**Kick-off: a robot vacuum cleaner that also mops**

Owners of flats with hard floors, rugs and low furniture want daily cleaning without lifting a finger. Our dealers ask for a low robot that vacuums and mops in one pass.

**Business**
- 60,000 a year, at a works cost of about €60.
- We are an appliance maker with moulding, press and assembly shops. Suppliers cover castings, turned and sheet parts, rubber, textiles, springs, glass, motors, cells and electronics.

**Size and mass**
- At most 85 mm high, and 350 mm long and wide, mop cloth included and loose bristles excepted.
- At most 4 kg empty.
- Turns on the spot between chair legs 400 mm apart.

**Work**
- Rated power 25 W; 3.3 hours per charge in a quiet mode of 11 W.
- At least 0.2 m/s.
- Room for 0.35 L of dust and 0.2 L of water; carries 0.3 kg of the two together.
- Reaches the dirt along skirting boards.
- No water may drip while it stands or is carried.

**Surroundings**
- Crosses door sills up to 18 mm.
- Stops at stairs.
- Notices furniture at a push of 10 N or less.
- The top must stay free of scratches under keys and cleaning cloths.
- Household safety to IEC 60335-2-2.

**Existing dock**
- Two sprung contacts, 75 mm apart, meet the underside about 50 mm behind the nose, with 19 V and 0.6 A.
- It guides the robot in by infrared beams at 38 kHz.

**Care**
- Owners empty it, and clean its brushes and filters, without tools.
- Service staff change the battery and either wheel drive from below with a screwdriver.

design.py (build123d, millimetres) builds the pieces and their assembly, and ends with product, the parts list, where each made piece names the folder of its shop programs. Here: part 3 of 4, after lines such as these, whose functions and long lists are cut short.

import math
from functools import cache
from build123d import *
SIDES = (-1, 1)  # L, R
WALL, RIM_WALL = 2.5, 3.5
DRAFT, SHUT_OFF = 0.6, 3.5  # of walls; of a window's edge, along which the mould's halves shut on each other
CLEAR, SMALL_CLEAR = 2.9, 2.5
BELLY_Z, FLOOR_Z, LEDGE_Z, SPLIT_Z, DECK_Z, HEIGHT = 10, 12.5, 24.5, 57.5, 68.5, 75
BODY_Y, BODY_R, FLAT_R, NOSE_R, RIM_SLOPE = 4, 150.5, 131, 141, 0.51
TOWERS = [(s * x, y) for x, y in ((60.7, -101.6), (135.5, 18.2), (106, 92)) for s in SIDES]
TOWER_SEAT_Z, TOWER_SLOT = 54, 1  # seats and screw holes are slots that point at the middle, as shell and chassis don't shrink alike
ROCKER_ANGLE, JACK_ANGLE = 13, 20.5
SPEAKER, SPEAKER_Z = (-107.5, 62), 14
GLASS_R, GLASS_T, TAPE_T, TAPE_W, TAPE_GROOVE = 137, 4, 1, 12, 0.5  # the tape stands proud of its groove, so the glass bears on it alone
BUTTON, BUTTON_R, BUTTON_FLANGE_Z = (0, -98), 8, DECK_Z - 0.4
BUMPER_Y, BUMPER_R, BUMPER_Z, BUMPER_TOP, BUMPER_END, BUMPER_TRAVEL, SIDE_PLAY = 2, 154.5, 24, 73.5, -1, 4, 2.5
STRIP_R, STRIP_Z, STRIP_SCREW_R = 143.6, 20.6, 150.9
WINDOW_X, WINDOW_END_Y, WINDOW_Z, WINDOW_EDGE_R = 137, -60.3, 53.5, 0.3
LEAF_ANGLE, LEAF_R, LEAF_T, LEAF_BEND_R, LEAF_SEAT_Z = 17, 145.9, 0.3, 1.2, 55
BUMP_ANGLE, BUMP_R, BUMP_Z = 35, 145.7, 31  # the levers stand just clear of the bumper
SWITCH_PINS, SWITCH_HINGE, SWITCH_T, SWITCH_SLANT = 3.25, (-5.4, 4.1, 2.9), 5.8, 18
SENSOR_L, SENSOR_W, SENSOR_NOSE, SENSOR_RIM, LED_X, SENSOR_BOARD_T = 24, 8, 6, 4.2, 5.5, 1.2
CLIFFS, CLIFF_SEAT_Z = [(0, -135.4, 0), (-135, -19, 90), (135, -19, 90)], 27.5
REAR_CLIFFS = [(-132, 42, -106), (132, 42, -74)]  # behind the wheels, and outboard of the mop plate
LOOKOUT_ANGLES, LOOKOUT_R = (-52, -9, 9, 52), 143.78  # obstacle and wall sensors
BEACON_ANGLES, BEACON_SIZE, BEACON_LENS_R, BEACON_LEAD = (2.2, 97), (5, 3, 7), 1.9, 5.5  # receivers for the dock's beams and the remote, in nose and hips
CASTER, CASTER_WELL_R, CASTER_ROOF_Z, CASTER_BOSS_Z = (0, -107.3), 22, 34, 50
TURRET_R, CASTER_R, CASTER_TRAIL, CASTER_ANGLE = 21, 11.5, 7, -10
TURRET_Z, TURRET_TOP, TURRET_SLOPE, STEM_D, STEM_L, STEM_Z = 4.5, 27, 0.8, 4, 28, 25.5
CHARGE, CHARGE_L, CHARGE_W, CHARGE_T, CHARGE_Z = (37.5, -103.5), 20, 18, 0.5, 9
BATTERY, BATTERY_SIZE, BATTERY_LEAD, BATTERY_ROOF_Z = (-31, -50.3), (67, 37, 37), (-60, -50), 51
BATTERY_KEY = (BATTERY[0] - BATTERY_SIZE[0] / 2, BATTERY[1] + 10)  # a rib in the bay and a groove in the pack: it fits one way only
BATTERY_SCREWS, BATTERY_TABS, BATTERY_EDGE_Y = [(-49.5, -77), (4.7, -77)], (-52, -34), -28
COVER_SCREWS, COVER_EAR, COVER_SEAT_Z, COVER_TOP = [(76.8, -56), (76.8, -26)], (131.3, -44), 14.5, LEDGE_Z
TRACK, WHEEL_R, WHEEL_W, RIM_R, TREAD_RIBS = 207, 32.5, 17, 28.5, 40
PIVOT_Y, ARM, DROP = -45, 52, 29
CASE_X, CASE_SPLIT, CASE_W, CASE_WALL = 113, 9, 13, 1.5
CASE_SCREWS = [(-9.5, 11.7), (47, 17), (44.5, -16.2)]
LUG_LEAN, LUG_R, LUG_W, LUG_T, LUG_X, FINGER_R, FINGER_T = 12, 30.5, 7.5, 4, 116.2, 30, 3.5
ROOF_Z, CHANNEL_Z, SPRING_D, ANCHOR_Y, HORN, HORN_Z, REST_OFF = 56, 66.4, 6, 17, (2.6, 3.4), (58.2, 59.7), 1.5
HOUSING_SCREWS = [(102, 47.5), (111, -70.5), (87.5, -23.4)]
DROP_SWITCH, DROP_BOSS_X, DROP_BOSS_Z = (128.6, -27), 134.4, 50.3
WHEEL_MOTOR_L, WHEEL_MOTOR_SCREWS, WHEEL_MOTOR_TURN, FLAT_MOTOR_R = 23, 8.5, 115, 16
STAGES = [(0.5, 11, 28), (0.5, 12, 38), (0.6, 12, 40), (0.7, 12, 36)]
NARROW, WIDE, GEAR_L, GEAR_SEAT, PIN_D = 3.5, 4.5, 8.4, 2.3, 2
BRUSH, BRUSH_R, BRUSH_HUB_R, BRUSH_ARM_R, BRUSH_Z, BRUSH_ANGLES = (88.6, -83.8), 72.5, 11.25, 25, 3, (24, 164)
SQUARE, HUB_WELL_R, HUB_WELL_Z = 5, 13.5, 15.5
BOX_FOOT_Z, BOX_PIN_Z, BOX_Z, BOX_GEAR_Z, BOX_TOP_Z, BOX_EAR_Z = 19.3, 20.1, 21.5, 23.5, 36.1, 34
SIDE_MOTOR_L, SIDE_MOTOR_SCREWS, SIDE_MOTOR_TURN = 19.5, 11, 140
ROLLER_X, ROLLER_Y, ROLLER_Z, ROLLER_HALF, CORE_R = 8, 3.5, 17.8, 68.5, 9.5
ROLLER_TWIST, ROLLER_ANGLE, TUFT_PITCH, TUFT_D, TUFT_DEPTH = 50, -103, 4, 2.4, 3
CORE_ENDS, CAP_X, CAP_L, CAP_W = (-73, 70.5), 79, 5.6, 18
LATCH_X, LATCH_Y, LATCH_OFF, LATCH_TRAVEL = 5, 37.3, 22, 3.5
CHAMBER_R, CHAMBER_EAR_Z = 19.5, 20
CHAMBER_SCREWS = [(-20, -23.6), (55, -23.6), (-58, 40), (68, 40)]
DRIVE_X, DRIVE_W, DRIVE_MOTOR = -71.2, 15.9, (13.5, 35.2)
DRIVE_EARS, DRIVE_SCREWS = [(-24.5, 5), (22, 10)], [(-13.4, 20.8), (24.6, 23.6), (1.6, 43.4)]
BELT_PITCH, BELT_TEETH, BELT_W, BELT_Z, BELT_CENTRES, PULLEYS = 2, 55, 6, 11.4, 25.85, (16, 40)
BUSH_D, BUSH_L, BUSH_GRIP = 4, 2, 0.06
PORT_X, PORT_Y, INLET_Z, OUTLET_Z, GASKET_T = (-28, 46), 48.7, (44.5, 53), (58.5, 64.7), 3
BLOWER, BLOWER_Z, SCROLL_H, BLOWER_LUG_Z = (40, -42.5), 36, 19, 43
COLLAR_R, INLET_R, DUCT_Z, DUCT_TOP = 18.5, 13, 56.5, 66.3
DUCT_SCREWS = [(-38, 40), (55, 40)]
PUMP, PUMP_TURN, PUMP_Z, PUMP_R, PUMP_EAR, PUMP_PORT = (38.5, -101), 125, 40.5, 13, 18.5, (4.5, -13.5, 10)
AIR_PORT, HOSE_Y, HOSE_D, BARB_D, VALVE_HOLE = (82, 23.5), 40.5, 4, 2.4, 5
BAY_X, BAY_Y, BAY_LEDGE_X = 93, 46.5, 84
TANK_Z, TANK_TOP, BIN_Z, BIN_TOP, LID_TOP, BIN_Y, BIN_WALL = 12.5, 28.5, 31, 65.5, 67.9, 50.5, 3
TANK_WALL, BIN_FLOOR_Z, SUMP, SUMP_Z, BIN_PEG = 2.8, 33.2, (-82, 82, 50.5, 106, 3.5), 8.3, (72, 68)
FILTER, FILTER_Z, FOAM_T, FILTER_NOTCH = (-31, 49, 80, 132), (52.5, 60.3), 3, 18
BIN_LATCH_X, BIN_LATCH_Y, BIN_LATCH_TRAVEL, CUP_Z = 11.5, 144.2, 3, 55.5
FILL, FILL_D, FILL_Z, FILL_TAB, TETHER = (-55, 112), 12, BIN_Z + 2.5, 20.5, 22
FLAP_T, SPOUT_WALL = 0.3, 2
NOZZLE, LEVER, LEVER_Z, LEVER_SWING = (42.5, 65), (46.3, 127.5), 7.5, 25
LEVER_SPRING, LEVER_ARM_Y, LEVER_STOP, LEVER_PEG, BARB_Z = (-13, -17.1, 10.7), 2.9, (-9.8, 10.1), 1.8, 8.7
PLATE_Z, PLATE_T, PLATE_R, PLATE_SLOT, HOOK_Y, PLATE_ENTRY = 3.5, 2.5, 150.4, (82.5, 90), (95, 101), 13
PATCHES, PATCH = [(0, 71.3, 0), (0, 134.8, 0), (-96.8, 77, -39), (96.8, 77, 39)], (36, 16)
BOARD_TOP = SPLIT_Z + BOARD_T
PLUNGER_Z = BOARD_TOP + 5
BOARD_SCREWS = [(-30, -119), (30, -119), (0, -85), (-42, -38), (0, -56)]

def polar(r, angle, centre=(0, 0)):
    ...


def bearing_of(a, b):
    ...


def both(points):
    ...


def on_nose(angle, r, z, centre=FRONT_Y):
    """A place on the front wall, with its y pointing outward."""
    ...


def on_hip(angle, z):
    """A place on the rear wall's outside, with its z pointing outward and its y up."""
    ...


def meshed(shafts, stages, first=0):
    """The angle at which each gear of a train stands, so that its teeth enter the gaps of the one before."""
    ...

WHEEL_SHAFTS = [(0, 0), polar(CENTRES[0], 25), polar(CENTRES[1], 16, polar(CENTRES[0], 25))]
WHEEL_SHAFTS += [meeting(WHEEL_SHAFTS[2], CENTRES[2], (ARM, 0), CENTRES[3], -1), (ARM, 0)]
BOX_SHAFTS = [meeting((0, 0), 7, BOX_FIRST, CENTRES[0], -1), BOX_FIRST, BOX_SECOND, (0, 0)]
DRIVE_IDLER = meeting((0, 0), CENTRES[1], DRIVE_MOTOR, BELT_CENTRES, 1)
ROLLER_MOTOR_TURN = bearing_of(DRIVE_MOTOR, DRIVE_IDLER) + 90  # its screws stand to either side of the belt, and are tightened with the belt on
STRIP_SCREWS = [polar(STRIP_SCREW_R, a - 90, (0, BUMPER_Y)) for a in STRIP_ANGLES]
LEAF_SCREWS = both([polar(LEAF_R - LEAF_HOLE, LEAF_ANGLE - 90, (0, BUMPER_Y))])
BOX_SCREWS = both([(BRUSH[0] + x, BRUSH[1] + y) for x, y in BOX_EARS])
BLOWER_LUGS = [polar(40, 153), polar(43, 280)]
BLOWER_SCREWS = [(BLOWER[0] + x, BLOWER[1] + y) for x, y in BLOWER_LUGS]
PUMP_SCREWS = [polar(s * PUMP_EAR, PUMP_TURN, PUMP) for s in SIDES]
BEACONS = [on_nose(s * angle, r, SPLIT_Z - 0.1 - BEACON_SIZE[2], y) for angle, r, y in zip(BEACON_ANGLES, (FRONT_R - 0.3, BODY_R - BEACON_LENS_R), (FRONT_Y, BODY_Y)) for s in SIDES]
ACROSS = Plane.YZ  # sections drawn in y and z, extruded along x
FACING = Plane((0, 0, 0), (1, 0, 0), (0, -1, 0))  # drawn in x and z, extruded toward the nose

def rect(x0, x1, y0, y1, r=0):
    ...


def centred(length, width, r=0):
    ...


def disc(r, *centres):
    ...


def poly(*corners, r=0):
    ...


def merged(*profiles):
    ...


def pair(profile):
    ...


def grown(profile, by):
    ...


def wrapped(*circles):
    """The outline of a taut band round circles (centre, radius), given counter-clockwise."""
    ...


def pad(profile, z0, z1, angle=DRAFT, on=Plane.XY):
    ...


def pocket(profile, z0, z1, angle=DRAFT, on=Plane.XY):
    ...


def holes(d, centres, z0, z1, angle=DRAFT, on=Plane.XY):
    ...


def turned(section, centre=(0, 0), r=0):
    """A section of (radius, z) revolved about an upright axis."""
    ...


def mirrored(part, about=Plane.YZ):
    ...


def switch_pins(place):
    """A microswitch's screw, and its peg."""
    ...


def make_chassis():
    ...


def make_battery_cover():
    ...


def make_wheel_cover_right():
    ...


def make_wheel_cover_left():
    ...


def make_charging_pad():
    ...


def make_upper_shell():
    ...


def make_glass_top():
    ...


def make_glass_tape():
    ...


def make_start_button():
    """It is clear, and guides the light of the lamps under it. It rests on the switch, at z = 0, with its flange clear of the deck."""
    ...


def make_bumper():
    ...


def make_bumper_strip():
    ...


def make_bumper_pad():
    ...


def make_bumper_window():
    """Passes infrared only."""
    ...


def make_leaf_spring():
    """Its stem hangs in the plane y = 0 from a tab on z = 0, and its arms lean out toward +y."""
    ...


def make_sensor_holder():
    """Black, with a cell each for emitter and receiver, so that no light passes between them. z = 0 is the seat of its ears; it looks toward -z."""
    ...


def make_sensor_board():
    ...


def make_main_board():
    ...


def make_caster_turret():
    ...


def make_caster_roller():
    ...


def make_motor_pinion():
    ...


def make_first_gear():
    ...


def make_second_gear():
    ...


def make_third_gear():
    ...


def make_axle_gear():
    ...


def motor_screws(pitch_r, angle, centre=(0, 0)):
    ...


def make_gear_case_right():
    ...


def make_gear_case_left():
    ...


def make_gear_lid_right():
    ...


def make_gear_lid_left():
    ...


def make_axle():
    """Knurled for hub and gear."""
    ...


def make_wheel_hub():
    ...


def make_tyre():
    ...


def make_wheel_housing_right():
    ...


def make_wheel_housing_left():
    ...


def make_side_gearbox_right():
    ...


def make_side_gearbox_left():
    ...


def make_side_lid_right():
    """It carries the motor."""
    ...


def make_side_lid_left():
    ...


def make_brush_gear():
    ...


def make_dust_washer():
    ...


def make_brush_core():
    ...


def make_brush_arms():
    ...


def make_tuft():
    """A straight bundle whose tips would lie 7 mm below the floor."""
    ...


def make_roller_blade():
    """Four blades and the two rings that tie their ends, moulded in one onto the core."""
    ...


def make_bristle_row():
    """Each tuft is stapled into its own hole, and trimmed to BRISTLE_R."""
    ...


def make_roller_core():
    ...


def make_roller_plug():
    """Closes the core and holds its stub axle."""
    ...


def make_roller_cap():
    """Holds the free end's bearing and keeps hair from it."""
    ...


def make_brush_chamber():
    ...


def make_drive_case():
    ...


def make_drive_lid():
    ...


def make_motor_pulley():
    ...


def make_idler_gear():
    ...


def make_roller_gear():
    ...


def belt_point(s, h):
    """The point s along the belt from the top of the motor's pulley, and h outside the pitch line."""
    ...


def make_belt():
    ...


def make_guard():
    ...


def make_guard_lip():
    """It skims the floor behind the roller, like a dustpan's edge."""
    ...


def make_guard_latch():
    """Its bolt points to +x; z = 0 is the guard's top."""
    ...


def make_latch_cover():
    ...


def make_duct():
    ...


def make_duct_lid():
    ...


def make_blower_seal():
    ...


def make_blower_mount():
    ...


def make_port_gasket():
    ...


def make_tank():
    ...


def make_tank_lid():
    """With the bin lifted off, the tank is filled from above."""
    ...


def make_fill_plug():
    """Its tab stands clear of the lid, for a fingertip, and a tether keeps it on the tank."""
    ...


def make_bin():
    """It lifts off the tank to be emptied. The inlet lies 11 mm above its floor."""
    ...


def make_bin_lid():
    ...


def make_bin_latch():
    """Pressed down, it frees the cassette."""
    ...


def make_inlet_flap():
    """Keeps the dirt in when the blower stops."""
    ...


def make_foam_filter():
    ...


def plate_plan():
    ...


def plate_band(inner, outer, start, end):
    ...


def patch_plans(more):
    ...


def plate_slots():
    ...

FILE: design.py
def make_mop_plate():
    top, ribs = PLATE_Z + PLATE_T, (34.5, 41.5, 48.5, 55.8, 62.5)
    with BuildPart() as plate:
        pad(plate_plan(), PLATE_Z, top)
        pad(pair(plate_band(141.8, PLATE_R, 33, 64) & plate_plan()), top, top + 3)  # rim, cored out from below
        pocket(pair(merged(*[plate_band(143.2, PLATE_R - 1.3, a + 0.3, b - 0.3) for a, b in zip(ribs, ribs[1:])])), PLATE_Z, top + 1.4)
        pocket(patch_plans(1), PLATE_Z, PLATE_Z + 0.8)
        pocket(plate_slots(), PLATE_Z, top)
        pad(pair(rect(PLATE_SLOT[1], PLATE_SLOT[1] + 2, *HOOK_Y)), top, 8.1)  # hooks
        pad(pair(rect(PLATE_SLOT[0], PLATE_SLOT[1] + 2, *HOOK_Y)), 8.1, 9.7)
        pad(pair(poly((38.2, 122.1), (41.3, 119.5), (37.4, 130), (36.1, 130))), top, BARB_Z)  # barbs, whose long backs cam the levers aside as the plate slides on
        pad(merged(pair(merged(rect(20.5, 22, 58, 104.5), rect(68, 69.5, 58, 104.5))), *[rect(-69, 69, y, y + 1.5) for y in (83, 93, 103)]), top, SUMP_Z - 0.05)  # ribs that bear on the tank
        behind = SUMP[3] + PLATE_ENTRY + 1
        pad(merged(pair(rect(20.5, 22, behind, 146)), *[rect(-21, 21, y, y + 1.5) for y in (behind, behind + 12)]), top, TANK_Z - 0.05)
        holes(4.5, both([NOZZLE]), PLATE_Z, top)
        pocket(disc(2.6, (0, 107.5)) - disc(1.2, (0, 107.5)), PLATE_Z, PLATE_Z + 0.4)
    return plate.part


@cache
def make_mop_lever_right():
    """The hook's face is square to its radius, so the plate's drag can't open it."""
    top, x, z = TANK_Z - LEVER_Z - 0.15, LEVER_SPRING[0], LEVER_SPRING[2] - LEVER_Z
    with BuildPart() as lever:
        hook = (disc(4.2, (-4.6, -9.3)) - disc(1.6, (-5.3, -9))) & poly((-1, 0), (-5, -8.3), (-12, -2.4), (-12, -20), (6, -20), (6, 0))
        tail = poly((-3.6, 0), (2.4, 0), (6.2, 16.3), (-1.4, 18.8))
        pad(merged(hook, poly((-4.95, -8), (-1.6, -10.6), (0.5, -2), (-3.4, -2)), tail, disc(0.6, (4, 6.5), (4.8, 10), (5.6, 13.5))), 0, 3.4)
        pad(disc(4.1), 0, top)
        pad(poly((-2, 0), (-10, LEVER_ARM_Y), (x - 2.5, LEVER_ARM_Y), (x - 2.5, 5), (-11, LEVER_STOP[1] - 2.5), (-8, LEVER_STOP[1] - 2.5), (-2, 3.3)), BARB_Z + 0.3 - LEVER_Z, top)  # the spring's arm and peg
        pad(Pos(x, LEVER_ARM_Y) * centred(LEVER_PEG, 2 * LEVER_PEG), z - LEVER_PEG / 2, z + LEVER_PEG / 2)
        holes(5.5, [(0, 0)], top, 0)
    return lever.part


def make_mop_lever_left():
    return mirrored(make_mop_lever_right())


def make_cloth():
    """Its pile is thicker than the room under the mop plate, so it presses on the floor."""
    with BuildPart() as cloth:
        with BuildSketch() as plan:
            add(pair(poly((0, 59), (93, 59), (95, 45), (117, 45), (127, 88), (127, 170), (0, 170))) & disc(157, (0, BODY_Y + 2)))
            fillet([v for v in plan.vertices() if abs(v.X) > 1], 4)
        extrude(amount=4)
    return cloth.part


def coil(outer, wire, length):
    with BuildPart() as spring:
        pad(disc(outer / 2) - disc(outer / 2 - wire), 0, length, 0)
    return spring.part


SPRING_EYE = polar(LUG_W / 2 + 0.55, LUG_LEAN, polar(LUG_R - 0.8, 90 + LUG_LEAN, (PIVOT_Y, WHEEL_R)))
SPRING_ENDS = (SPRING_EYE[0] - 3.6, ANCHOR_Y + HORN[1] + 0.3)  # its loops pass through the lug's hole and behind the horn
WHEEL_SPRING = (SPRING_D, 0.8, SPRING_ENDS[1] - SPRING_ENDS[0])
SMALL_SPRING = (3.4, 0.45, LEVER_ARM_Y - LEVER_SPRING[1])
GUARD_SPRING = (2.8, 0.35, 2 * LATCH_OFF - 23)
BIN_SPRING = (7, 0.5, BIN_TOP - 0.5 - CUP_Z)


def make_wheel_spring():
    return coil(*WHEEL_SPRING)


def make_lever_spring():
    return coil(*SMALL_SPRING)


def make_guard_spring():
    return coil(*GUARD_SPRING)


def make_bin_spring():
    return coil(*BIN_SPRING)


# ---------------------------------------------------------------- bought parts

@cache
def make_screw(d, length, tapping=True):
    head_r, head_h, tip = (0.95 * d, 0.83 * d, 0.8 * d) if tapping else (d, 0.84 * d, 0.3)
    with BuildPart() as screw:
        add(turned([(0, -length), (d / 10 if tapping else d / 2 - tip, -length), (d / 2, tip - length), (d / 2, 0), (head_r, 0), (head_r, head_h * 0.55), (head_r * 0.65, head_h), (0, head_h)]))
        pocket(merged(centred(d, d / 4), centred(d / 4, d)), head_h, head_h * 0.4)
    return screw.part


@cache
def make_pin(d, length):
    with BuildPart() as pin:
        pad(disc(d / 2), 0, length, 0)
        chamfer(pin.edges().filter_by(GeomType.CIRCLE), d / 10)
    return pin.part


@cache
def make_ring(bore, outside, width):
    with BuildPart() as ring:
        pad(disc(outside / 2) - disc(bore / 2), 0, width, 0)
    return ring.part


def can(r, length, boss_r, boss_h, shaft_d, screw_r):
    """A brushed motor's can, its face on z = 0."""
    with BuildPart() as motor:
        pad(disc(r), 0, -length, 0)
        fillet(motor.edges().group_by(Axis.Z)[-1], 0.8)
        pad(disc(boss_r), 0, boss_h)
        holes(shaft_d + 0.04, [(0, 0)], boss_h, -length, 0)
        holes(2.5, motor_screws(screw_r, 0), 0, -3.5, 0)
        pad(merged(*[Pos(s * r * 0.66, 0) * centred(0.5, 2.8) for s in SIDES]), -length, -length - 2.4)  # terminals
    return motor.part


def make_wheel_motor():
    with BuildPart() as motor:
        add(can(FLAT_MOTOR_R, WHEEL_MOTOR_L, 3.1, 1.5, PIN_D, WHEEL_MOTOR_SCREWS))
        pad(disc(14) - disc(2), -WHEEL_MOTOR_L - 1, -WHEEL_MOTOR_L - 2.2)  # Hall board and its socket
        pad(merged(rect(-5, 5, 8.5, 12.5), rect(-2, 2, -9.6, -8)), -WHEEL_MOTOR_L - 2.2, -WHEEL_MOTOR_L - 5.2)
    return motor.part


def make_wheel_rotor():
    with BuildPart() as rotor:
        pad(disc(PIN_D / 2), 6, -WHEEL_MOTOR_L - 3, 0)
        pad(disc(7), -WHEEL_MOTOR_L - 3, -WHEEL_MOTOR_L - 5)  # encoder disc
    return rotor.part


def make_side_motor():
    return can(FLAT_MOTOR_R, SIDE_MOTOR_L, 3.1, 1.5, PIN_D, SIDE_MOTOR_SCREWS)


def make_roller_motor():
    return can(13.85, 37.8, 5, 2, 2.3, 8)


def make_rotor(d, front, back):
    with BuildPart() as shaft:
        pad(disc(d / 2), front, -back, 0)
    return shaft.part


def make_blower():
    """Its inlet looks up, its outlet to the rear."""
    def scroll(inset):
        return merged(disc(35 - inset, (1.8, -1.2)), rect(17 + inset, 39 - inset, -6, 31 + inset), disc(33 - inset, (5.9, -4)))

    with BuildPart() as blower:
        pad(scroll(0), 0, SCROLL_H, 0)
        pad(merged(*[wrapped((lug, 3.8), ((0, 0), 9)) for lug in BLOWER_LUGS]), BLOWER_LUG_Z - BLOWER_Z, BLOWER_LUG_Z - BLOWER_Z + 2.4)
        pad(disc(COLLAR_R), SCROLL_H, SCROLL_H + 5, 0)
        pad(disc(21), 0, -6, 0)  # motor and driver
        pad(rect(-27, -19, -6, 6), 0, -5, 0)  # four-pin socket
        pocket(scroll(1.5), 1.5, SCROLL_H - 1.5, 0)
        holes(2 * INLET_R, [(0, 0)], SCROLL_H + 5, 2, 0)
        holes(3.04, [(0, 0)], 2, -5, 0)
        holes(CLEAR, BLOWER_LUGS, 0, SCROLL_H, 0)
    return blower.part


def make_impeller():
    with BuildPart() as impeller:
        pad(disc(1.5), -4.9, 5, 0)
        pad(disc(27), 3, 4.2)
        with PolarLocations(19, 9):
            Box(17, 1, 12, rotation=(0, 0, 50), align=(Align.CENTER, Align.CENTER, Align.MIN))
        pocket(disc(40) - disc(1.5), 3, -1, 0)
        pad(disc(27) - disc(INLET_R), 12, 13)
    return impeller.part


def make_battery():
    length, width, height = BATTERY_SIZE
    with BuildPart() as pack:
        pad(centred(width, height, 9), -length / 2, length / 2, 0, ACROSS)
        pocket(Pos(BATTERY_KEY[0] - BATTERY[0], BATTERY_KEY[1] - BATTERY[1]) * centred(5.4, 3.6), -height / 2, height / 2, 0)
    return pack.part

def make_battery_socket():
    """Its spring contacts press on the pack's pads, so the pack lifts straight out. z = 0 is the bay's roof."""
    with BuildPart() as socket:
        pad(centred(9.6, 16, 1), 0, -0.8)
        pad(centred(7.8, 13.8, 2), 0, 4, 0)
        pad(poly((-4.4, 2.9), (4.4, 2.9), (3.9, 4), (-3.9, 4)), -2, 2, 0, FACING)  # snap wedges
        for z0, z1 in ((-0.8, FLOOR_Z + BATTERY_SIZE[2] - BATTERY_ROOF_Z), (4, 5.2)):
            pad(merged(*[Pos(0, y) * centred(3, 1.2) for y in (-3, 0, 3)]), z0, z1)
    return socket.part


def make_valve():
    """A duckbill that snaps into a wall; z = 0 is the seat of its flange. It passes only toward -z, and opens at five times the tank's head."""
    r, tip = VALVE_HOLE / 2 + 0.15, -TANK_WALL - 2
    with BuildPart() as valve:
        add(turned([(0, 0.6), (3.8, 0.6), (3.8, 0), (r, 0), (r, -TANK_WALL), (r + 0.4, -TANK_WALL - 0.1), (2.1, -TANK_WALL - 0.7), (2.1, tip), (0, tip)]))
        pocket(pair(poly((0.4, tip), (3, tip), (3, tip + 1.3), (2.1, tip + 1.3))), -3, 3, 0, FACING)
        holes(BARB_D - 0.2, [(0, 0)], 0.6, tip + 1.2, 0)
        pocket(centred(0.1, 2), tip + 1.2, tip)  # slit
    return valve.part


def make_pump():
    """z = 0 is the seat of its ears. It draws at one barb, and presses at the other."""
    x, y, z = PUMP_PORT
    with BuildPart() as pump:
        pad(disc(PUMP_R), 0, 14, 0)
        pad(wrapped(((-PUMP_EAR, 0), 3.4), ((PUMP_EAR, 0), 3.4)), 0, 2)
        pad(disc(12.2), 0, -22.5, 0)  # gear motor
        pad(Rot(0, 0, -PUMP_TURN) * pair(rect(1, 2, 10, 15.5)), -20, -19.5)  # terminals
        pad(disc(2.2, (-x, z), (x, z)), 10, -y, 0, FACING)
        pad(disc(BARB_D / 2, (-x, z), (x, z)), -y, 5 - y, 0, FACING)
        holes(BARB_D / 2, [(-x, z), (x, z)], 5 - y, 5, 0, FACING)
        pocket(rect(-x - 1, x + 1, -6, -4), z - 1, z + 1)
        holes(CLEAR, both([(PUMP_EAR, 0)]), 0, 2)
    return pump.part


def make_elbow():
    """One leg stands up for the hose. The other passes through the bay's wall, and enters the tank's air valve."""
    with BuildPart() as elbow:
        pad(disc(2.2), 2.2, -2.8, 0, FACING)
        pad(disc(1.5), -2.8, HOSE_Y - BAY_Y + 0.2, 0, FACING)
        add(turned([(0, 0), (BARB_D / 2, 0), (BARB_D / 2, 8.4), (0.8, 9.2), (0, 9.2)]).rotate(Axis.X, -90))
        pad(disc(BARB_D / 2), 0, 7.5, 0)
        holes(BARB_D / 2, [(0, 0)], 0.8, -10, 0, FACING)
        holes(BARB_D / 2 - 0.1, [(0, 0)], 0, 7.5, 0)
    return elbow.part


def make_hose():
    port = (at(PUMP, PUMP_Z, PUMP_TURN) * Pos(*PUMP_PORT)).position
    corner = polar((AIR_PORT[0] - port.X) / math.cos(math.radians(PUMP_TURN - 90)), PUMP_TURN - 90, (port.X, port.Y))
    foot = (AIR_PORT[0], HOSE_Y, AIR_PORT[1] + 2.5)
    with BuildPart() as hose:
        with BuildLine() as way:
            FilletPolyline(foot, (*foot[:2], port.Z), (*corner, port.Z), port, radius=2.5 * HOSE_D)
        sweep(Pos(*foot) * (disc(HOSE_D / 2) - disc(HOSE_D / 4)), way.wire())
    return hose.part


def make_beacon_receiver():
    """It stands on z = 0, and looks toward +y."""
    width, depth, height = BEACON_SIZE
    with BuildPart() as receiver:
        pad(rect(-width / 2, width / 2, -depth, 0), 0, height, 0)
        with Locations((0, 0, height - 2.6)):
            Sphere(BEACON_LENS_R, rotation=(90, 0, 0))
        pad(merged(*[rect(x - 0.25, x + 0.25, -BEACON_LEAD, -depth) for x in (-1.27, 0, 1.27)]), 0.5, 0.9)
    return receiver.part


def make_battery_pad():
    with BuildPart() as foam:
        pad(centred(32, 20, 2), 0, 2)
    return foam.part


def make_hepa_filter():
    with BuildPart() as cassette:
        pad(rect(*FILTER, 1) - grown(rect(*FILTER), -2), *FILTER_Z, 0)
        folds = [(FILTER[0] + 1.5 + 3.5 * k, FILTER_Z[k % 2] + (-1.2 if k % 2 else 0.5)) for k in range(23)]
        pad(poly(*folds, *[(x, z + 0.7) for x, z in folds[::-1]]), -FILTER[2] - 1, -FILTER[3] + 1, 0, FACING)
    return cassette.part


def make_patch():
    with BuildPart() as patch:
        pad(centred(*PATCH), 0, 1.2)
    return patch.part


def make_led():
    with BuildPart() as led:
        pad(disc(2.8), 0, 1)
        pad(disc(2.5), 1, 6.1, 0)
        with Locations((0, 0, 6.1)):
            Sphere(2.5)
    return led.part


def make_switch_case():
    with BuildPart() as case:
        pad(rect(-6.4, 6.4, -1.5, 5), 0, SWITCH_T, 0)
        holes(2.1, switch_pins(Pos()), 0, SWITCH_T, 0)
        pocket(Pos(*SWITCH_HINGE[:2]) * merged(disc(0.65), rect(-0.25, 0.45, 0, 1)), 1.2, 4.6, 0)
        pad(merged(*[rect(x - 0.25, x + 0.25, -5, -1.5) for x in (-5.08, 0, 5.08)]), 2.3, 3.5)
    return case.part


def make_switch_lever():
    with BuildPart() as lever:
        pad(Pos(*SWITCH_HINGE[:2]) * merged(disc(0.6), rect(-0.15, 0.15, 0, 1.3)), 1.3, 4.5, 0)
        with Locations(Pos(*SWITCH_HINGE) * Pos(0, 1.2) * Rot(0, 0, SWITCH_SLANT)):
            Box(10.8, 0.3, 3.2, align=(Align.MIN, Align.CENTER, Align.CENTER))
    return lever.part


def make_tact_body():
    with BuildPart() as body:
        pad(centred(6, 6), 0, 3.5, 0)
        pocket(disc(2.2), 1.75, 3)
        holes(3.6, [(0, 0)], 3, 3.5)
    return body.part


def make_tact_button():
    with BuildPart() as button:
        pad(disc(2.15), 2, 3)
        pad(disc(1.75), 3, 5)
    return button.part


def make_rocker_housing():
    with BuildPart() as housing:
        pad(centred(15, 10.5, 1), 0, 1.5)
        pad(centred(13.3, 8.3), 0, -10.5, 0)
        pad(centred(15, 3.6), -RIM_WALL - 0.3, -RIM_WALL - 2)  # snap wedges
        pocket(centred(11.2, 6.8), 1.5, -5, 0)
        holes(1.3, [(0, 0.75)], -3.85, 3.85, 0, FACING)
        pad(merged(*[Pos(x, 0) * centred(0.8, 2.8) for x in (0, 5)]), -10.5, -16.5, 0)
    return housing.part


def make_rocker():
    with BuildPart() as rocker:
        pad(disc(5.4, (0, 0.75)) & poly((0, 1.8), (5.4, 3.9), (5.4, -1), (-5.4, -1), (-5.4, 1.8)), -3.25, 3.25, 0, FACING)
        pad(disc(0.6, (0, 0.75)), -3.8, 3.8, 0, FACING)
    return rocker.part


def make_jack():
    with BuildPart() as jack:
        pad(centred(11, 11, 1), 0, 1)
        pad(centred(9, 9), 0, -13, 0)
        pad(centred(11, 9), -RIM_WALL - 0.2, -RIM_WALL - 1.4)
        pocket(disc(3) - disc(1), 1, -9, 0)  # for a 5.5 x 2.1 plug
    return jack.part


def make_speaker():
    with BuildPart() as speaker:
        add(turned([(8.5, 0), (10, 0), (10, 1.5), (6, 2.6), (5.5, 4), (0, 4), (0, 1.6), (8.5, 0.8)]))
    return speaker.part


# ---------------------------------------------------------------- assembly

FLIP = Rot(180, 0, 0)
MODULES = [Plane((s * CASE_X, PIVOT_Y, WHEEL_R), (0, 1, 0), (s, 0, 0)).location for s in SIDES]
DRIVE = Plane((DRIVE_X, ROLLER_Y, ROLLER_Z), (0, -1, 0), (-1, 0, 0)).location
ROLLER = Plane((ROLLER_X, ROLLER_Y, ROLLER_Z), (0, 1, 0), (1, 0, 0)).location
TURRET = Location((*CASTER, 0), (0, 0, CASTER_ANGLE))
CASTER_AXLE = TURRET * Location((0, CASTER_TRAIL, CASTER_R), (0, 90, 0))
SENSORS = [Location((x, y, CLIFF_SEAT_Z), (0, 0, a)) for x, y, a in CLIFFS] + [on_nose(a, LOOKOUT_R, WINDOW_Z) * Rot(90, 0, 0) for a in LOOKOUT_ANGLES]
SENSORS += [Location((x, y, CLIFF_SEAT_Z), (0, 0, a)) for x, y, a in REAR_CLIFFS]
SWITCHES = [on_nose(s * BUMP_ANGLE, BUMP_R, BUMP_Z) for s in SIDES]
SWITCHES += [Pos(-DROP_SWITCH[0], DROP_SWITCH[1], ROOF_Z + SWITCH_T) * FLIP, Location((*DROP_SWITCH, ROOF_Z), (0, 0, 180))]
ROCKER = on_hip(ROCKER_ANGLE, SPLIT_Z - 4.25)


def at(point, z, angle=0):
    return Location((*point, z), (0, 0, angle))


def along(start, way):
    return Plane(start, z_dir=way).location


def wheel_shaft(s, k, z):
    """Shaft k of a wheel module, from the motor (0) to the axle (4)."""
    shafts = [(u, s * v) for u, v in WHEEL_SHAFTS]
    return MODULES[s > 0] * at(shafts[k], z, meshed(shafts, STAGES)[k])


def box_shaft(s, k, z):
    """Shaft k of a side gearbox, from the motor (0) to the brush (3)."""
    shafts = [(s * (BRUSH[0] + x), BRUSH[1] + y) for x, y in BOX_SHAFTS]
    first = (meshed(shafts, STAGES)[3] - BRUSH_ANGLES[s > 0]) * math.prod(wheel / pinion for _, pinion, wheel in STAGES[:3])
    return at(shafts[k], z, meshed(shafts, STAGES, first)[k])


def wheel_motor(s):
    return MODULES[s > 0] * Rot(0, 0, s * WHEEL_MOTOR_TURN + 90 * (s + 1))


def side_motor(s):
    return at((s * (BRUSH[0] + BOX_SHAFTS[0][0]), BRUSH[1] + BOX_SHAFTS[0][1]), BOX_TOP_Z + 2, s * SIDE_MOTOR_TURN) * FLIP


def on_bin_wall(y):
    """On the inside of the bin's front wall, which leans by its draft."""
    return Location((0, y, BIN_FLOOR_Z), (DRAFT, 0, 0)) * Pos(0, 0, -BIN_FLOOR_Z) * FACING.location


if __name__ == "__main__":
    belt_way = bearing_of(DRIVE_MOTOR, DRIVE_IDLER)
    pulley_turn = belt_way + bearing_of((0, 0), belt_point((BELT_TEETH - 0.5) * BELT_PITCH, 0))
    idler_turn = belt_way + bearing_of((BELT_CENTRES, 0), belt_point(20.5 * BELT_PITCH, 0))
    roller_turn, roller_tooth = meshed([DRIVE_IDLER, (0, 0)], STAGES[1:2], idler_turn)[1], 360 / STAGES[1][2]
    roller_turn -= round((roller_turn + ROLLER_ANGLE - 45) / roller_tooth) * roller_tooth
    on_core = ROLLER * Rot(0, 0, -roller_turn)
    pinion, first_gear, second_gear, third_gear = make_motor_pinion(), make_first_gear(), make_second_gear(), make_third_gear()
    tuft, bristles, led, holder, sensor_board, valve = make_tuft(), make_bristle_row(), make_led(), make_sensor_holder(), make_sensor_board(), make_valve()
    screw_6, screw_8, screw_10, screw_12 = [make_screw(2.6, length) for length in (6, 8, 10, 12)]
    small_screw, motor_screw, washer = make_screw(2.2, 8), make_screw(2.5, 5, False), make_ring(3.2, 9, 0.8)
    gear_top = GEAR_SEAT + GEAR_L
    spring_x = LEVER[0] + LEVER_SPRING[0]

    assembly = Compound(children=[
        Location() * make_chassis(),  # Chassis-1
        Location() * make_upper_shell(),  # Upper shell-1
        at((0, BODY_Y), HEIGHT - GLASS_T - TAPE_T) * make_glass_tape(),  # Glass tape-1
        at((0, BODY_Y), HEIGHT - GLASS_T) * make_glass_top(),  # Glass top-1
        at(BUTTON, PLUNGER_Z) * make_start_button(),  # Start button-1
        *[at(p, TOWER_SEAT_Z) * FLIP * screw_12 for p in TOWERS],  # Shell screw
        Location() * make_battery_cover(),  # Battery cover-1
        Location() * make_wheel_cover_left(),  # Wheel cover left-1
        Location() * make_wheel_cover_right(),  # Wheel cover right-1
        *[at(p, FLOOR_Z - 0.2) * FLIP * screw_8 for p in BATTERY_SCREWS + both(COVER_SCREWS)],  # Cover screw
        *[at(p, COVER_TOP - 3) * FLIP * small_screw for p in both([COVER_EAR])],  # Ear screw
        at(BATTERY, FLOOR_Z + BATTERY_SIZE[2] / 2) * make_battery(),  # Battery-1
        at((BATTERY[0] + 10, BATTERY[1]), BATTERY_ROOF_Z - 2) * make_battery_pad(),  # Battery pad-1
        at(BATTERY_LEAD, BATTERY_ROOF_Z) * make_battery_socket(),  # Battery socket-1
        *[at(p, CHARGE_Z - CHARGE_T) * make_charging_pad() for p in both([CHARGE])],  # Charging pad
        at((0, 0), SPLIT_Z) * make_main_board(),  # Main board-1
        *[at(p, BOARD_TOP) * make_screw(2.6, 7) for p in BOARD_SCREWS],  # Board screw
        at(BUTTON, BOARD_TOP) * make_tact_body(),  # Start switch-1
        at(BUTTON, BOARD_TOP) * make_tact_button(),  # Start switch plunger-1
        ROCKER * make_rocker_housing(),  # Power switch-1
        ROCKER * make_rocker(),  # Power switch rocker-1
        on_hip(JACK_ANGLE, SPLIT_Z - 4.55) * make_jack(),  # Charging jack-1
        at(SPEAKER, SPEAKER_Z) * make_speaker(),  # Speaker-1
        *[place * make_beacon_receiver() for place in BEACONS],  # Dock receiver
        *[place * holder for place in SENSORS],  # Sensor holder
        *[place * Pos(0, 0, SENSOR_RIM) * sensor_board for place in SENSORS],  # Sensor board
        *[place * Pos(-LED_X, 0, SENSOR_RIM) * FLIP * led for place in SENSORS],  # Infrared emitter
        *[place * Pos(LED_X, 0, SENSOR_RIM) * FLIP * led for place in SENSORS],  # Infrared receiver
        *[place * Pos(0, 0, SENSOR_RIM + SENSOR_BOARD_T) * make_screw(2.2, 6.5) for place in SENSORS],  # Sensor screw
        *[place * make_switch_case() for place in SWITCHES],  # Microswitch
        *[place * make_switch_lever() for place in SWITCHES],  # Microswitch lever
        *[at(switch_pins(place)[0], z + SWITCH_T) * make_screw(2, 10) for place, z in zip(SWITCHES, (BUMP_Z, BUMP_Z, ROOF_Z, ROOF_Z))],  # Switch screw
        Location() * make_bumper(),  # Bumper-1
        Location() * make_bumper_window(),  # Bumper window-1
        Location() * make_bumper_pad(),  # Bumper pad-1
        Location() * make_bumper_strip(),  # Bumper strip-1
        *[at(p, STRIP_Z + 1.9) * FLIP * small_screw for p in STRIP_SCREWS],  # Strip screw
        *[on_nose(s * LEAF_ANGLE, LEAF_R, LEAF_SEAT_Z, BUMPER_Y) * make_leaf_spring() for s in SIDES],  # Leaf spring
        *[at(p, LEAF_SEAT_Z + LEAF_T) * screw_6 for p in LEAF_SCREWS],  # Leaf screw
        TURRET * make_caster_turret(),  # Caster turret-1
        CASTER_AXLE * make_caster_roller(),  # Caster roller-1
        CASTER_AXLE * Pos(0, 0, -14) * make_pin(3, 28),  # Caster pin-1
        at(CASTER, STEM_Z) * make_pin(STEM_D, STEM_L),  # Caster stem-1
        at(CASTER, CASTER_BOSS_Z + 0.5) * make_ring(STEM_D - 0.04, 11.5, 1.3),  # Caster washer-1
        MODULES[0] * make_gear_case_left(),  # Gear case left-1
        MODULES[1] * make_gear_case_right(),  # Gear case right-1
        MODULES[0] * make_gear_lid_left(),  # Gear lid left-1
        MODULES[1] * make_gear_lid_right(),  # Gear lid right-1
        *[MODULES[s > 0] * Pos(u, s * v, CASE_W - 2) * small_screw for s in SIDES for u, v in CASE_SCREWS],  # Case screw
        *[wheel_motor(s) * make_wheel_motor() for s in SIDES],  # Wheel motor
        *[place * make_wheel_rotor() for place in MODULES],  # Wheel motor rotor
        *[MODULES[s > 0] * at(p, 2) * motor_screw for s in SIDES for p in motor_screws(WHEEL_MOTOR_SCREWS, s * WHEEL_MOTOR_TURN)],  # Wheel motor screw
        *[wheel_shaft(s, k, 0) * make_pin(PIN_D, 12) for s in SIDES for k in (1, 2, 3)],  # Gear pin
        *[wheel_shaft(s, 0, GEAR_SEAT) * pinion for s in SIDES],  # Motor pinion
        *[wheel_shaft(s, 1, GEAR_SEAT) * first_gear for s in SIDES],  # First gear
        *[wheel_shaft(s, 2, gear_top) * FLIP * second_gear for s in SIDES],  # Second gear
        *[wheel_shaft(s, 3, GEAR_SEAT) * third_gear for s in SIDES],  # Third gear
        *[wheel_shaft(s, 4, gear_top) * FLIP * make_axle_gear() for s in SIDES],  # Axle gear
        *[wheel_shaft(s, 4, 0) * make_axle() for s in SIDES],  # Axle
        *[wheel_shaft(s, 4, -5) * make_ring(5, 6.9, 5) for s in SIDES],  # Axle bearing inner ring
        *[wheel_shaft(s, 4, -5) * make_ring(7.2, 11, 5) for s in SIDES],  # Axle bearing outer ring
        *[place * Pos(ARM, 0, TRACK / 2 - CASE_X) * make_wheel_hub() for place in MODULES],  # Wheel hub
        *[place * Pos(ARM, 0, TRACK / 2 - CASE_X) * make_tyre() for place in MODULES],  # Tyre
        Location() * make_wheel_housing_left(),  # Wheel housing left-1
        Location() * make_wheel_housing_right(),  # Wheel housing right-1
        *[at(p, WHEEL_R + WALL) * screw_8 for p in both(HOUSING_SCREWS)],  # Housing screw
        *[Plane((s * LUG_X, SPRING_ENDS[0], SPRING_EYE[1]), (1, 0, 0), (0, 1, 0)).location * make_wheel_spring() for s in SIDES],  # Wheel spring
        Pos(-BRUSH[0], BRUSH[1]) * make_side_gearbox_left(),  # Side gearbox left-1
        Pos(*BRUSH) * make_side_gearbox_right(),  # Side gearbox right-1
        Pos(-BRUSH[0], BRUSH[1]) * make_side_lid_left(),  # Side lid left-1
        Pos(*BRUSH) * make_side_lid_right(),  # Side lid right-1
        *[at(p, BOX_TOP_Z + 2) * screw_10 for p in BOX_SCREWS],  # Gearbox screw
        *[side_motor(s) * make_side_motor() for s in SIDES],  # Side motor
        *[side_motor(s) * make_rotor(PIN_D, 6, SIDE_MOTOR_L) for s in SIDES],  # Side motor rotor
        *[side_motor(s) * at(p, 2) * motor_screw for s in SIDES for p in motor_screws(SIDE_MOTOR_SCREWS, 0)],  # Side motor screw
        *[box_shaft(s, k, BOX_PIN_Z) * make_pin(PIN_D, 18) for s in SIDES for k in (1, 2)],  # Side gear pin
        *[box_shaft(s, 0, BOX_TOP_Z - 0.3 - NARROW) * pinion for s in SIDES],  # Motor pinion
        *[box_shaft(s, 1, BOX_TOP_Z - 0.3) * FLIP * first_gear for s in SIDES],  # First gear
        *[box_shaft(s, 2, BOX_GEAR_Z + GEAR_L) * FLIP * second_gear for s in SIDES],  # Second gear
        *[box_shaft(s, 3, 0) * make_brush_gear() for s in SIDES],  # Brush gear
        *[at(p, HUB_WELL_Z + WALL) * make_dust_washer() for p in both([BRUSH])],  # Dust washer
        box_shaft(-1, 3, 0) * make_brush_core(),  # Brush core left-1
        box_shaft(1, 3, 0) * make_brush_core(),  # Brush core right-1
        *[box_shaft(s, 3, 0) * make_brush_arms() for s in SIDES],  # Brush arms
        *[box_shaft(s, 3, 0) * Rot(0, 0, 120 * k) * tuft for s in SIDES for k in range(3)],  # Bristle tuft
        Location() * make_brush_chamber(),  # Brush chamber-1
        *[at(p, CHAMBER_EAR_Z + 2) * screw_8 for p in CHAMBER_SCREWS],  # Chamber screw
        DRIVE * make_drive_case(),  # Drive case-1
        DRIVE * make_drive_lid(),  # Drive lid-1
        *[DRIVE * at(p, 2) * screw_8 for p in DRIVE_EARS],  # Drive case screw
        *[DRIVE * at(p, DRIVE_W + 2) * small_screw for p in DRIVE_SCREWS],  # Drive lid screw
        DRIVE * at(DRIVE_MOTOR, 0, ROLLER_MOTOR_TURN) * make_roller_motor(),  # Roller motor-1
        DRIVE * at(DRIVE_MOTOR, 0) * make_rotor(2.3, 12, 37.8),  # Roller motor rotor-1
        *[DRIVE * at(p, 2) * motor_screw for p in motor_screws(8, ROLLER_MOTOR_TURN, DRIVE_MOTOR)],  # Roller motor screw
        DRIVE * at(DRIVE_MOTOR, 0, pulley_turn) * make_motor_pulley(),  # Motor pulley-1
        DRIVE * at(DRIVE_MOTOR, BELT_Z, belt_way) * make_belt(),  # Belt-1
        DRIVE * at(DRIVE_IDLER, 0.4) * make_pin(PIN_D, 16),  # Idler pin-1
        *[DRIVE * at(DRIVE_IDLER, z) * make_ring(PIN_D + 0.03, BUSH_D, BUSH_L) for z in (0.1, BELT_Z + 3.4)],  # Idler bush
        DRIVE * at(DRIVE_IDLER, 0, idler_turn) * make_idler_gear(),  # Idler gear-1
        DRIVE * Rot(0, 0, roller_turn) * make_roller_gear(),  # Roller gear-1
        DRIVE * Pos(0, 0, -5) * make_ring(8, 10.6, 5),  # Drive bearing inner ring-1
        DRIVE * Pos(0, 0, -5) * make_ring(10.9, 16, 5),  # Drive bearing outer ring-1
        on_core * make_roller_core(),  # Roller core-1
        on_core * Rot(0, 0, -45) * make_roller_blade(),  # Roller blade-1
        *[on_core * Rot(0, 0, 45 + 90 * k) * bristles for k in range(4)],  # Bristle row
        ROLLER * Pos(0, 0, CORE_ENDS[1]) * make_roller_plug(),  # Roller plug-1
        ROLLER * Pos(0, 0, CORE_ENDS[1] - 6) * make_pin(3, 10),  # Roller pin-1
        ROLLER * Pos(0, 0, CAP_X - ROLLER_X) * make_roller_cap(),  # Roller cap-1
        ROLLER * Pos(0, 0, CAP_X - ROLLER_X + 0.3) * make_ring(3, 4.3, 3),  # Cap bearing inner ring-1
        ROLLER * Pos(0, 0, CAP_X - ROLLER_X + 0.3) * make_ring(4.6, 7, 3),  # Cap bearing outer ring-1
        Location() * make_guard(),  # Guard-1
        Location() * make_guard_lip(),  # Guard lip-1
        *[at((LATCH_X + s * LATCH_OFF, LATCH_Y), FLOOR_Z, 90 - 90 * s) * make_guard_latch() for s in SIDES],  # Guard latch
        along((LATCH_X - GUARD_SPRING[2] / 2, LATCH_Y, FLOOR_Z + 1.5), (1, 0, 0)) * make_guard_spring(),  # Guard spring-1
        at((LATCH_X, LATCH_Y), FLOOR_Z + 3) * make_latch_cover(),  # Latch cover-1
        at(BLOWER, BLOWER_Z) * make_blower(),  # Blower-1
        at(BLOWER, BLOWER_Z) * make_impeller(),  # Blower impeller-1
        *[at(p, BLOWER_LUG_Z - 1) * make_blower_mount() for p in BLOWER_SCREWS],  # Blower mount
        *[at(p, BLOWER_LUG_Z + 2.4) * screw_10 for p in BLOWER_SCREWS],  # Blower screw
        at(BLOWER, BLOWER_Z + SCROLL_H) * make_blower_seal(),  # Blower seal-1
        Location() * make_duct(),  # Duct-1
        Location() * make_duct_lid(),  # Duct lid-1
        *[at(p, DUCT_Z + 2) * screw_8 for p in DUCT_SCREWS],  # Duct screw
        Pos(0, PORT_Y + GASKET_T) * FACING.location * make_port_gasket(),  # Port gasket-1
        at(PUMP, PUMP_Z, PUMP_TURN) * make_pump(),  # Pump-1
        *[at(p, PUMP_Z + 2) * screw_8 for p in PUMP_SCREWS],  # Pump screw
        at((AIR_PORT[0], HOSE_Y), AIR_PORT[1]) * make_elbow(),  # Hose elbow-1
        Location() * make_hose(),  # Hose-1
        Location() * make_tank(),  # Tank-1
        Location() * make_tank_lid(),  # Tank lid-1
        at(FILL, FILL_Z) * make_fill_plug(),  # Fill plug-1
        *[at(p, SUMP_Z + TANK_WALL) * valve for p in both([NOZZLE])],  # Water valve
        along((AIR_PORT[0], BAY_Y + 0.55, AIR_PORT[1]), (0, -1, 0)) * valve,  # Air valve-1
        Location() * make_bin(),  # Bin-1
        on_bin_wall(BIN_Y + BIN_WALL + FLAP_T) * make_inlet_flap(),  # Inlet flap-1
        Location() * make_bin_lid(),  # Bin lid-1
        Location() * make_hepa_filter(),  # HEPA filter-1
        at((0, 0), FILTER_Z[0] - FOAM_T) * make_foam_filter(),  # Foam filter-1
        Location() * make_bin_latch(),  # Bin latch-1
        at((0, BIN_LATCH_Y), CUP_Z) * make_bin_spring(),  # Bin spring-1
        at((0, BIN_LATCH_Y), CUP_Z - 2.8) * washer,  # Bin latch washer-1
        at((0, BIN_LATCH_Y), CUP_Z - 2.8) * FLIP * screw_8,  # Bin latch screw-1
        at((-LEVER[0], LEVER[1]), LEVER_Z) * make_mop_lever_left(),  # Mop lever left-1
        at(LEVER, LEVER_Z) * make_mop_lever_right(),  # Mop lever right-1
        *[along((s * spring_x, LEVER[1] + LEVER_SPRING[1], LEVER_SPRING[2]), (0, 1, 0)) * make_lever_spring() for s in SIDES],  # Lever spring
        *[at(p, LEVER_Z - 0.9) * washer for p in both([LEVER])],  # Lever washer
        *[at(p, LEVER_Z - 0.9) * FLIP * screw_6 for p in both([LEVER])],  # Lever screw
        Location() * make_mop_plate(),  # Mop plate-1
        *[at((x, y), PLATE_Z - 0.4, a) * make_patch() for x, y, a in PATCHES],  # Hook patch
        at((150, 0), 0, -90) * make_cloth(),  # Mop cloth-1
    ])

    # ------------------------------------------------------------ product

    def made(names, material, finish, **more):
        return {name: {"folder": name.lower().replace(" ", "_"), "material": material, "finish": finish, **more} for name in names}

    def bought(names, what, **more):
        return {name: {"bought": what, **more} for name in names}

    def unit(what, finish, **grams):
        return {name.replace("_", " "): {"bought": what, "finish": finish, "material": "steel" if "steel" in finish else "plastic", "grams": g} for name, g in grams.items()}

    def copies(name, *numbers):
        return [f"{name}-{n}" for n in numbers]

    def all_of(name, count):
        return copies(name, *range(1, count + 1))

    def xyz(place, point=(0, 0, 0)):
        return list((place * Pos(*point)).position)

    def way_of(place, way=(0, 0, 1)):
        return list(Vector(xyz(place, way)) - place.position)

    def hinge(name, on, place, axis, **more):
        return {"name": name, "type": "hinge", "on": on, "moves": name, "at": xyz(place), "axis": axis, **more}

    def slide(name, on, point, axis, travel, **more):
        return {"name": name, "type": "slide", "on": on, "moves": name, "at": point, "axis": axis, "range": [0, travel], **more}

    def put(names, way=None, travel=80, **more):
        return {"put": [names] if isinstance(names, str) else names, **({"from": way, "travel": travel} if way else {}), **more}

    UP, DOWN, ACROSS_X, REAR = [0, 0, 1], [0, 0, -1], [1, 0, 0], [0, 1, 0]
    HANDS = [(1, -1, "left"), (2, 1, "right")]
    handed = lambda *names: [f"{name} {hand}" for name in names for _, _, hand in HANDS]
    tapped = lambda r: [{"male": False, "d": 2.5, "pitch": 0.45, "from": [s * r, 0, 0], "to": [s * r, 0, -3.5]} for s in SIDES]

    pieces = {
        **made(["Chassis"], "ABS V0", "black plastic"),
        **made(["Upper shell", "Battery cover"], "PC-ABS V0", "black plastic"),
        **made(["Bumper", "Bumper strip", "Brush chamber", "Drive case", "Drive lid", "Guard", "Latch cover", "Caster roller", "Sensor holder", "Tank", "Tank lid", "Bin lid", "Mop plate"], "ABS", "black plastic"),
        **made(handed("Wheel cover", "Wheel housing", "Gear case"), "ABS", "black plastic"),
        **made(["Duct", "Duct lid"], "ABS", "grey plastic"),
        **made(["Bin"], "ABS", "dark grey plastic"),
        **made(["Roller core"], "ABS", "#d8d8d4 plastic"),
        **made(["Start button"], "PC", "clear"),
        **made(["Bumper window"], "PC", "#1a1016 plastic"),
        **made(["First gear", "Third gear", "Brush gear", "Idler gear", "Motor pulley"], "acetal (POM)", "white plastic"),
        **made(["Caster turret", "Roller plug", "Roller cap", "Guard latch", *handed("Gear lid")], "acetal (POM)", "black plastic"),
        **made(["Bin latch", *handed("Mop lever")], "acetal (POM)", "grey plastic"),
        **made(["Motor pinion", "Second gear", "Axle gear", "Roller gear"], "PA6", "#e6dcc0 plastic"),

        **made(["Wheel hub", *handed("Side gearbox", "Side lid")], "PA6", "black plastic"),
        **made(["Brush core left"], "PA6", "#e0a030 plastic", folder="brush_core"),
        **made(["Brush core right"], "PA6", "#2a6fc0 plastic", folder="brush_core"),
        **made(["Brush arms"], "TPE", "black rubber"),
        **made(["Tyre"], "TPE", "#4a4a50 rubber"),
        **made(["Roller blade"], "TPE", "#d8d8d4 rubber"),
        **made(["Bumper pad", "Guard lip", "Blower mount", "Inlet flap"], "rubber NBR", "black rubber"),
        **made(["Fill plug"], "silicone", "black rubber"),
        **made(["Glass tape", "Battery pad", "Blower seal", "Port gasket", "Foam filter"], "foam", "dark grey foam"),
        **made(["Dust washer"], "felt", "grey felt"),
        **made(["Mop cloth"], "fabric", "#a5dcf5 fabric"),
        **made(["Axle"], "free-cutting steel 11SMnPb30", "zinc steel"),
        **made(["Charging pad"], "brass C260", "nickel"),
        **made(["Leaf spring"], "stainless spring steel 301", "stainless steel", flexible=True),
        **made(["Wheel spring", "Lever spring", "Guard spring", "Bin spring"], "stainless steel 304", "stainless steel"),
        **made(["Main board"], "FR4", "green"),
        **made(["Sensor board"], "FR4", "black"),
        **bought(["Leaf screw", "Lever screw"], "TAPPING 2.6x6"),
        **bought(["Board screw"], "TAPPING 2.6x7"),
        **bought(["Switch screw"], "TAPPING 2x10"),
        **bought(["Cover screw", "Pump screw", "Housing screw", "Chamber screw", "Drive case screw", "Duct screw", "Bin latch screw"], "TAPPING 2.6x8"),
        **bought(["Gearbox screw", "Blower screw"], "TAPPING 2.6x10"),
        **bought(["Shell screw"], "TAPPING 2.6x12", finish="blackened steel"),
        **bought(["Ear screw", "Case screw", "Drive lid screw"], "TAPPING 2.2x8"),
        **bought(["Strip screw"], "TAPPING 2.2x8", finish="blackened steel"),
        **bought(["Sensor screw"], "TAPPING 2.2x6.5"),
        **bought(["Wheel motor screw", "Side motor screw", "Roller motor screw"], "ISO7045 M2.5x5"),  # set with thread lock
        **bought(["Bin latch washer", "Lever washer"], "large or penny washer ISO7093 M3, 9 x 0.8, zinc steel", material="steel", finish="zinc steel", grams=0.35),
        **bought(["Gear pin"], "hardened gear shaft 2 x 12, knurled at one end", material="steel", finish="steel", grams=0.3),
        **bought(["Idler pin"], "hardened and ground gear shaft 2 x 16", material="steel", finish="steel", grams=0.4),
        **bought(["Idler bush"], "oiled sintered bronze bush 2 x 4 x 2", material="bronze", finish="bronze", grams=0.13),
        **bought(["Caster stem"], "ISO2338 4x28"),
        **bought(["Caster washer"], "push-on lock washer for a 4 mm shaft, 11.5 x 1.3, spring steel", material="steel", finish="blackened steel", grams=0.2),
        **bought(["Side gear pin"], "ISO2338 2x18"),
        **bought(["Caster pin"], "ISO2338 3x28"),
        **bought(["Roller pin"], "ISO2338 3x10"),
        **bought(["Axle bearing inner ring", "Axle bearing outer ring"], "BEARING 685"),
        **bought(["Drive bearing inner ring", "Drive bearing outer ring"], "BEARING 688"),
        **bought(["Cap bearing inner ring", "Cap bearing outer ring"], "BEARING 683"),
        **bought(["Glass top"], "toughened glass disc 274 x 4, drilled, black on its back", material="glass", finish="black glass"),
        **bought(["Battery"], "lithium-ion battery pack 4 x 18650, 14.4 V 2600 mAh, with protection board, thermistor, three contact pads and a key groove", material="plastic", finish="blue plastic", grams=200),
        **bought(["Battery socket"], "snap-in battery connector, 3 spring contacts, 30 V 7 A", material="plastic", finish="black plastic", grams=1.2),
        **bought(["Water valve", "Air valve"], "snap-in silicone duckbill check valve for a 5 mm hole, opening at 1 kPa", material="silicone", finish="black rubber", grams=0.1),
        **bought(["Hose elbow"], "barbed elbow connector for 2 mm hose, with a 3 mm panel shank", material="plastic", finish="white plastic", grams=0.15),
        **bought(["Hose"], "silicone hose 2 x 4", material="silicone", finish="white rubber", grams=1.8, tube=HOSE_D),
        **bought(["Belt"], "timing belt round-tooth 2 mm, 6 wide, endless, 110 long, 55 teeth", material="rubber", finish="black rubber", grams=0.8, flexible=True),
        **bought(["Bristle tuft"], "nylon bristle bundle 0.15 x 57", material="PA6", finish="black plastic", grams=0.4, flexible=True),
        **bought(["Bristle row"], "nylon bristles 0.15 x 26, doubled and stapled in 32 tufts, trimmed to a 37.6 mm brush", material="PA6", finish="black plastic", grams=1.8, flexible=True),
        **bought(["HEPA filter"], "pleated HEPA filter 80 x 52 x 8 in a frame with a foam edge", material="paper", finish="white", grams=12),
        **bought(["Hook patch"], "self-adhesive hook tape 36 x 16", material="PA6", finish="#1c1c1c fabric", grams=0.3),
        **bought(["Infrared emitter"], "infrared LED 5 mm, 940 nm, 50 mA", material="plastic", finish="#20202c plastic", grams=0.3),
        **bought(["Infrared receiver"], "infrared phototransistor 5 mm, 940 nm, with daylight filter", material="plastic", finish="black plastic", grams=0.3),
        **bought(["Dock receiver"], "infrared receiver module 38 kHz with demodulator, 3.3 V", material="plastic", finish="black plastic", grams=0.3),
        **unit("brushed DC motor 520, 12 V, 6500 rpm, with Hall encoder and knurled shaft", "zinc steel", Wheel_motor=64, Wheel_motor_rotor=2),
        **unit("brushed DC motor 500, 12 V, 5400 rpm, with knurled shaft", "zinc steel", Side_motor=36.4, Side_motor_rotor=0.6),
        **unit("brushed DC motor RS-385 with suppressor and knurled shaft, 14.4 V, 9000 rpm", "zinc steel", Roller_motor=74, Roller_motor_rotor=1.6),
        **unit("brushless blower with motor and driver, 14.4 V 12 W, 15000 rpm, 1.5 kPa", "black plastic", Blower=118, Blower_impeller=12),
        **unit("peristaltic pump with geared motor, 12 V 0.1 A, 10 ml/min", "zinc steel", Pump=57),
        **unit("lever microswitch 12.8 x 5.8, 1 A, solder pins", "black plastic", Microswitch=0.5, Microswitch_lever=0.1),
        **unit("tact switch 6 mm square, 5 high, J-lead, 50 mA", "black plastic", Start_switch=0.25, Start_switch_plunger=0.03),
        **unit("miniature rocker switch for a 3.5 mm wall, 1-pole, 30 V 6 A", "black plastic", Power_switch=1.4, Power_switch_rocker=0.5),
        **unit("DC socket 5.5 x 2.1, slide-in, 24 V 2 A", "black plastic", Charging_jack=2),
        **unit("mylar speaker 20 mm, 8 ohm, 0.5 W", "zinc steel", Speaker=2.6),
    }
    for name, r in (("Wheel motor", WHEEL_MOTOR_SCREWS), ("Side motor", SIDE_MOTOR_SCREWS), ("Roller motor", 8)):
        pieces[name]["threads"] = tapped(r)

    bodies = {
        "chassis": ["Chassis-1"],
        "bumper": ["Bumper-1", "Bumper window-1", "Bumper pad-1", "Bumper strip-1", *all_of("Strip screw", 6)],
        "caster": ["Caster turret-1", "Caster pin-1", "Caster stem-1", "Caster washer-1"],
        "caster roller": ["Caster roller-1"],
        "roller": ["Roller core-1", "Roller plug-1", "Roller pin-1", "Roller gear-1", "Drive bearing inner ring-1", "Cap bearing inner ring-1", "Roller blade-1", *all_of("Bristle row", 4)],
        "idler": ["Idler gear-1", "Idler pin-1"],
        "roller rotor": ["Roller motor rotor-1", "Motor pulley-1"],
        "blower": ["Blower impeller-1"],
        "cassette": ["Tank-1", "Tank lid-1", "Air valve-1", "Fill plug-1", "Bin-1", "Inlet flap-1", "Bin lid-1", "HEPA filter-1", "Foam filter-1", "Bin spring-1", "Mop plate-1",
                     *[c for name in ("Water valve", "Lever spring", "Lever washer", "Lever screw") for c in all_of(name, 2)], *all_of("Hook patch", 4)],
        "bin latch": ["Bin latch-1", "Bin latch washer-1", "Bin latch screw-1"],
        "start button": ["Start button-1", "Start switch plunger-1"],
        "power switch": ["Power switch rocker-1"],
    }
    joints = [
        slide("bumper", "chassis", [0, -BUMPER_R, 40], REAR, BUMPER_TRAVEL),  # it floats on its leaves, and also gives by SIDE_PLAY to either side in a glancing knock
        hinge("caster", "chassis", at(CASTER, CASTER_ROOF_Z + 4), UP),
        hinge("caster roller", "caster", CASTER_AXLE, way_of(CASTER_AXLE)),
        hinge("roller", "chassis", ROLLER, ACROSS_X),
        hinge("idler", "chassis", DRIVE * at(DRIVE_IDLER, 8), ACROSS_X),
        hinge("roller rotor", "chassis", DRIVE * at(DRIVE_MOTOR, 0), ACROSS_X),
        hinge("blower", "chassis", at(BLOWER, BLOWER_Z), UP),
        slide("cassette", "chassis", [0, 100, TANK_Z], REAR, 115, comes_out=True, after={"bin latch": BIN_LATCH_TRAVEL}, holds_by=["Bin latch-1", "Upper shell-1"]),
        slide("bin latch", "cassette", [0, BIN_LATCH_Y, CUP_Z], DOWN, BIN_LATCH_TRAVEL),
        # Both switches are held by the spring inside them
        slide("start button", "chassis", [*BUTTON, PLUNGER_Z], DOWN, 0.25, holds_by=["Start switch plunger-1", "Start switch-1"]),
        hinge("power switch", "chassis", ROCKER * Pos(0, 0, 0.75), UP, range=[0, 22], holds_by=["Power switch rocker-1", "Power switch-1"]),
    ]
    stops = [
        {"joint": "bumper", "at": 0, "between": ["Bumper-1", "Chassis-1"]},
        {"joint": "bumper", "at": BUMPER_TRAVEL, "between": ["Bumper-1", "Chassis-1"]},
        {"joint": "bin latch", "at": 0, "between": ["Bin latch washer-1", "Bin lid-1"]},
        {"joint": "bin latch", "at": BIN_LATCH_TRAVEL, "between": ["Bin latch-1", "Bin lid-1"]},
    ]
    couples = [
        {"follows": "idler", "drive": "roller", "ratio": -STAGES[1][2] / STAGES[1][1], "between": ["Idler gear-1", "Roller gear-1"]},
        {"follows": "roller rotor", "drive": "idler", "between": ["Motor pulley-1", "Idler gear-1"], "belt": "Belt-1"},
    ]
    drives = [
        {"joint": "roller", "by": ["Roller motor-1", "Roller motor rotor-1"], "rated": 0.05, "peak": 0.15, "speed": 6000},
        {"joint": "blower", "by": ["Blower-1", "Blower impeller-1"], "rated": 0.005, "peak": 0.008, "speed": 90000},
    ]
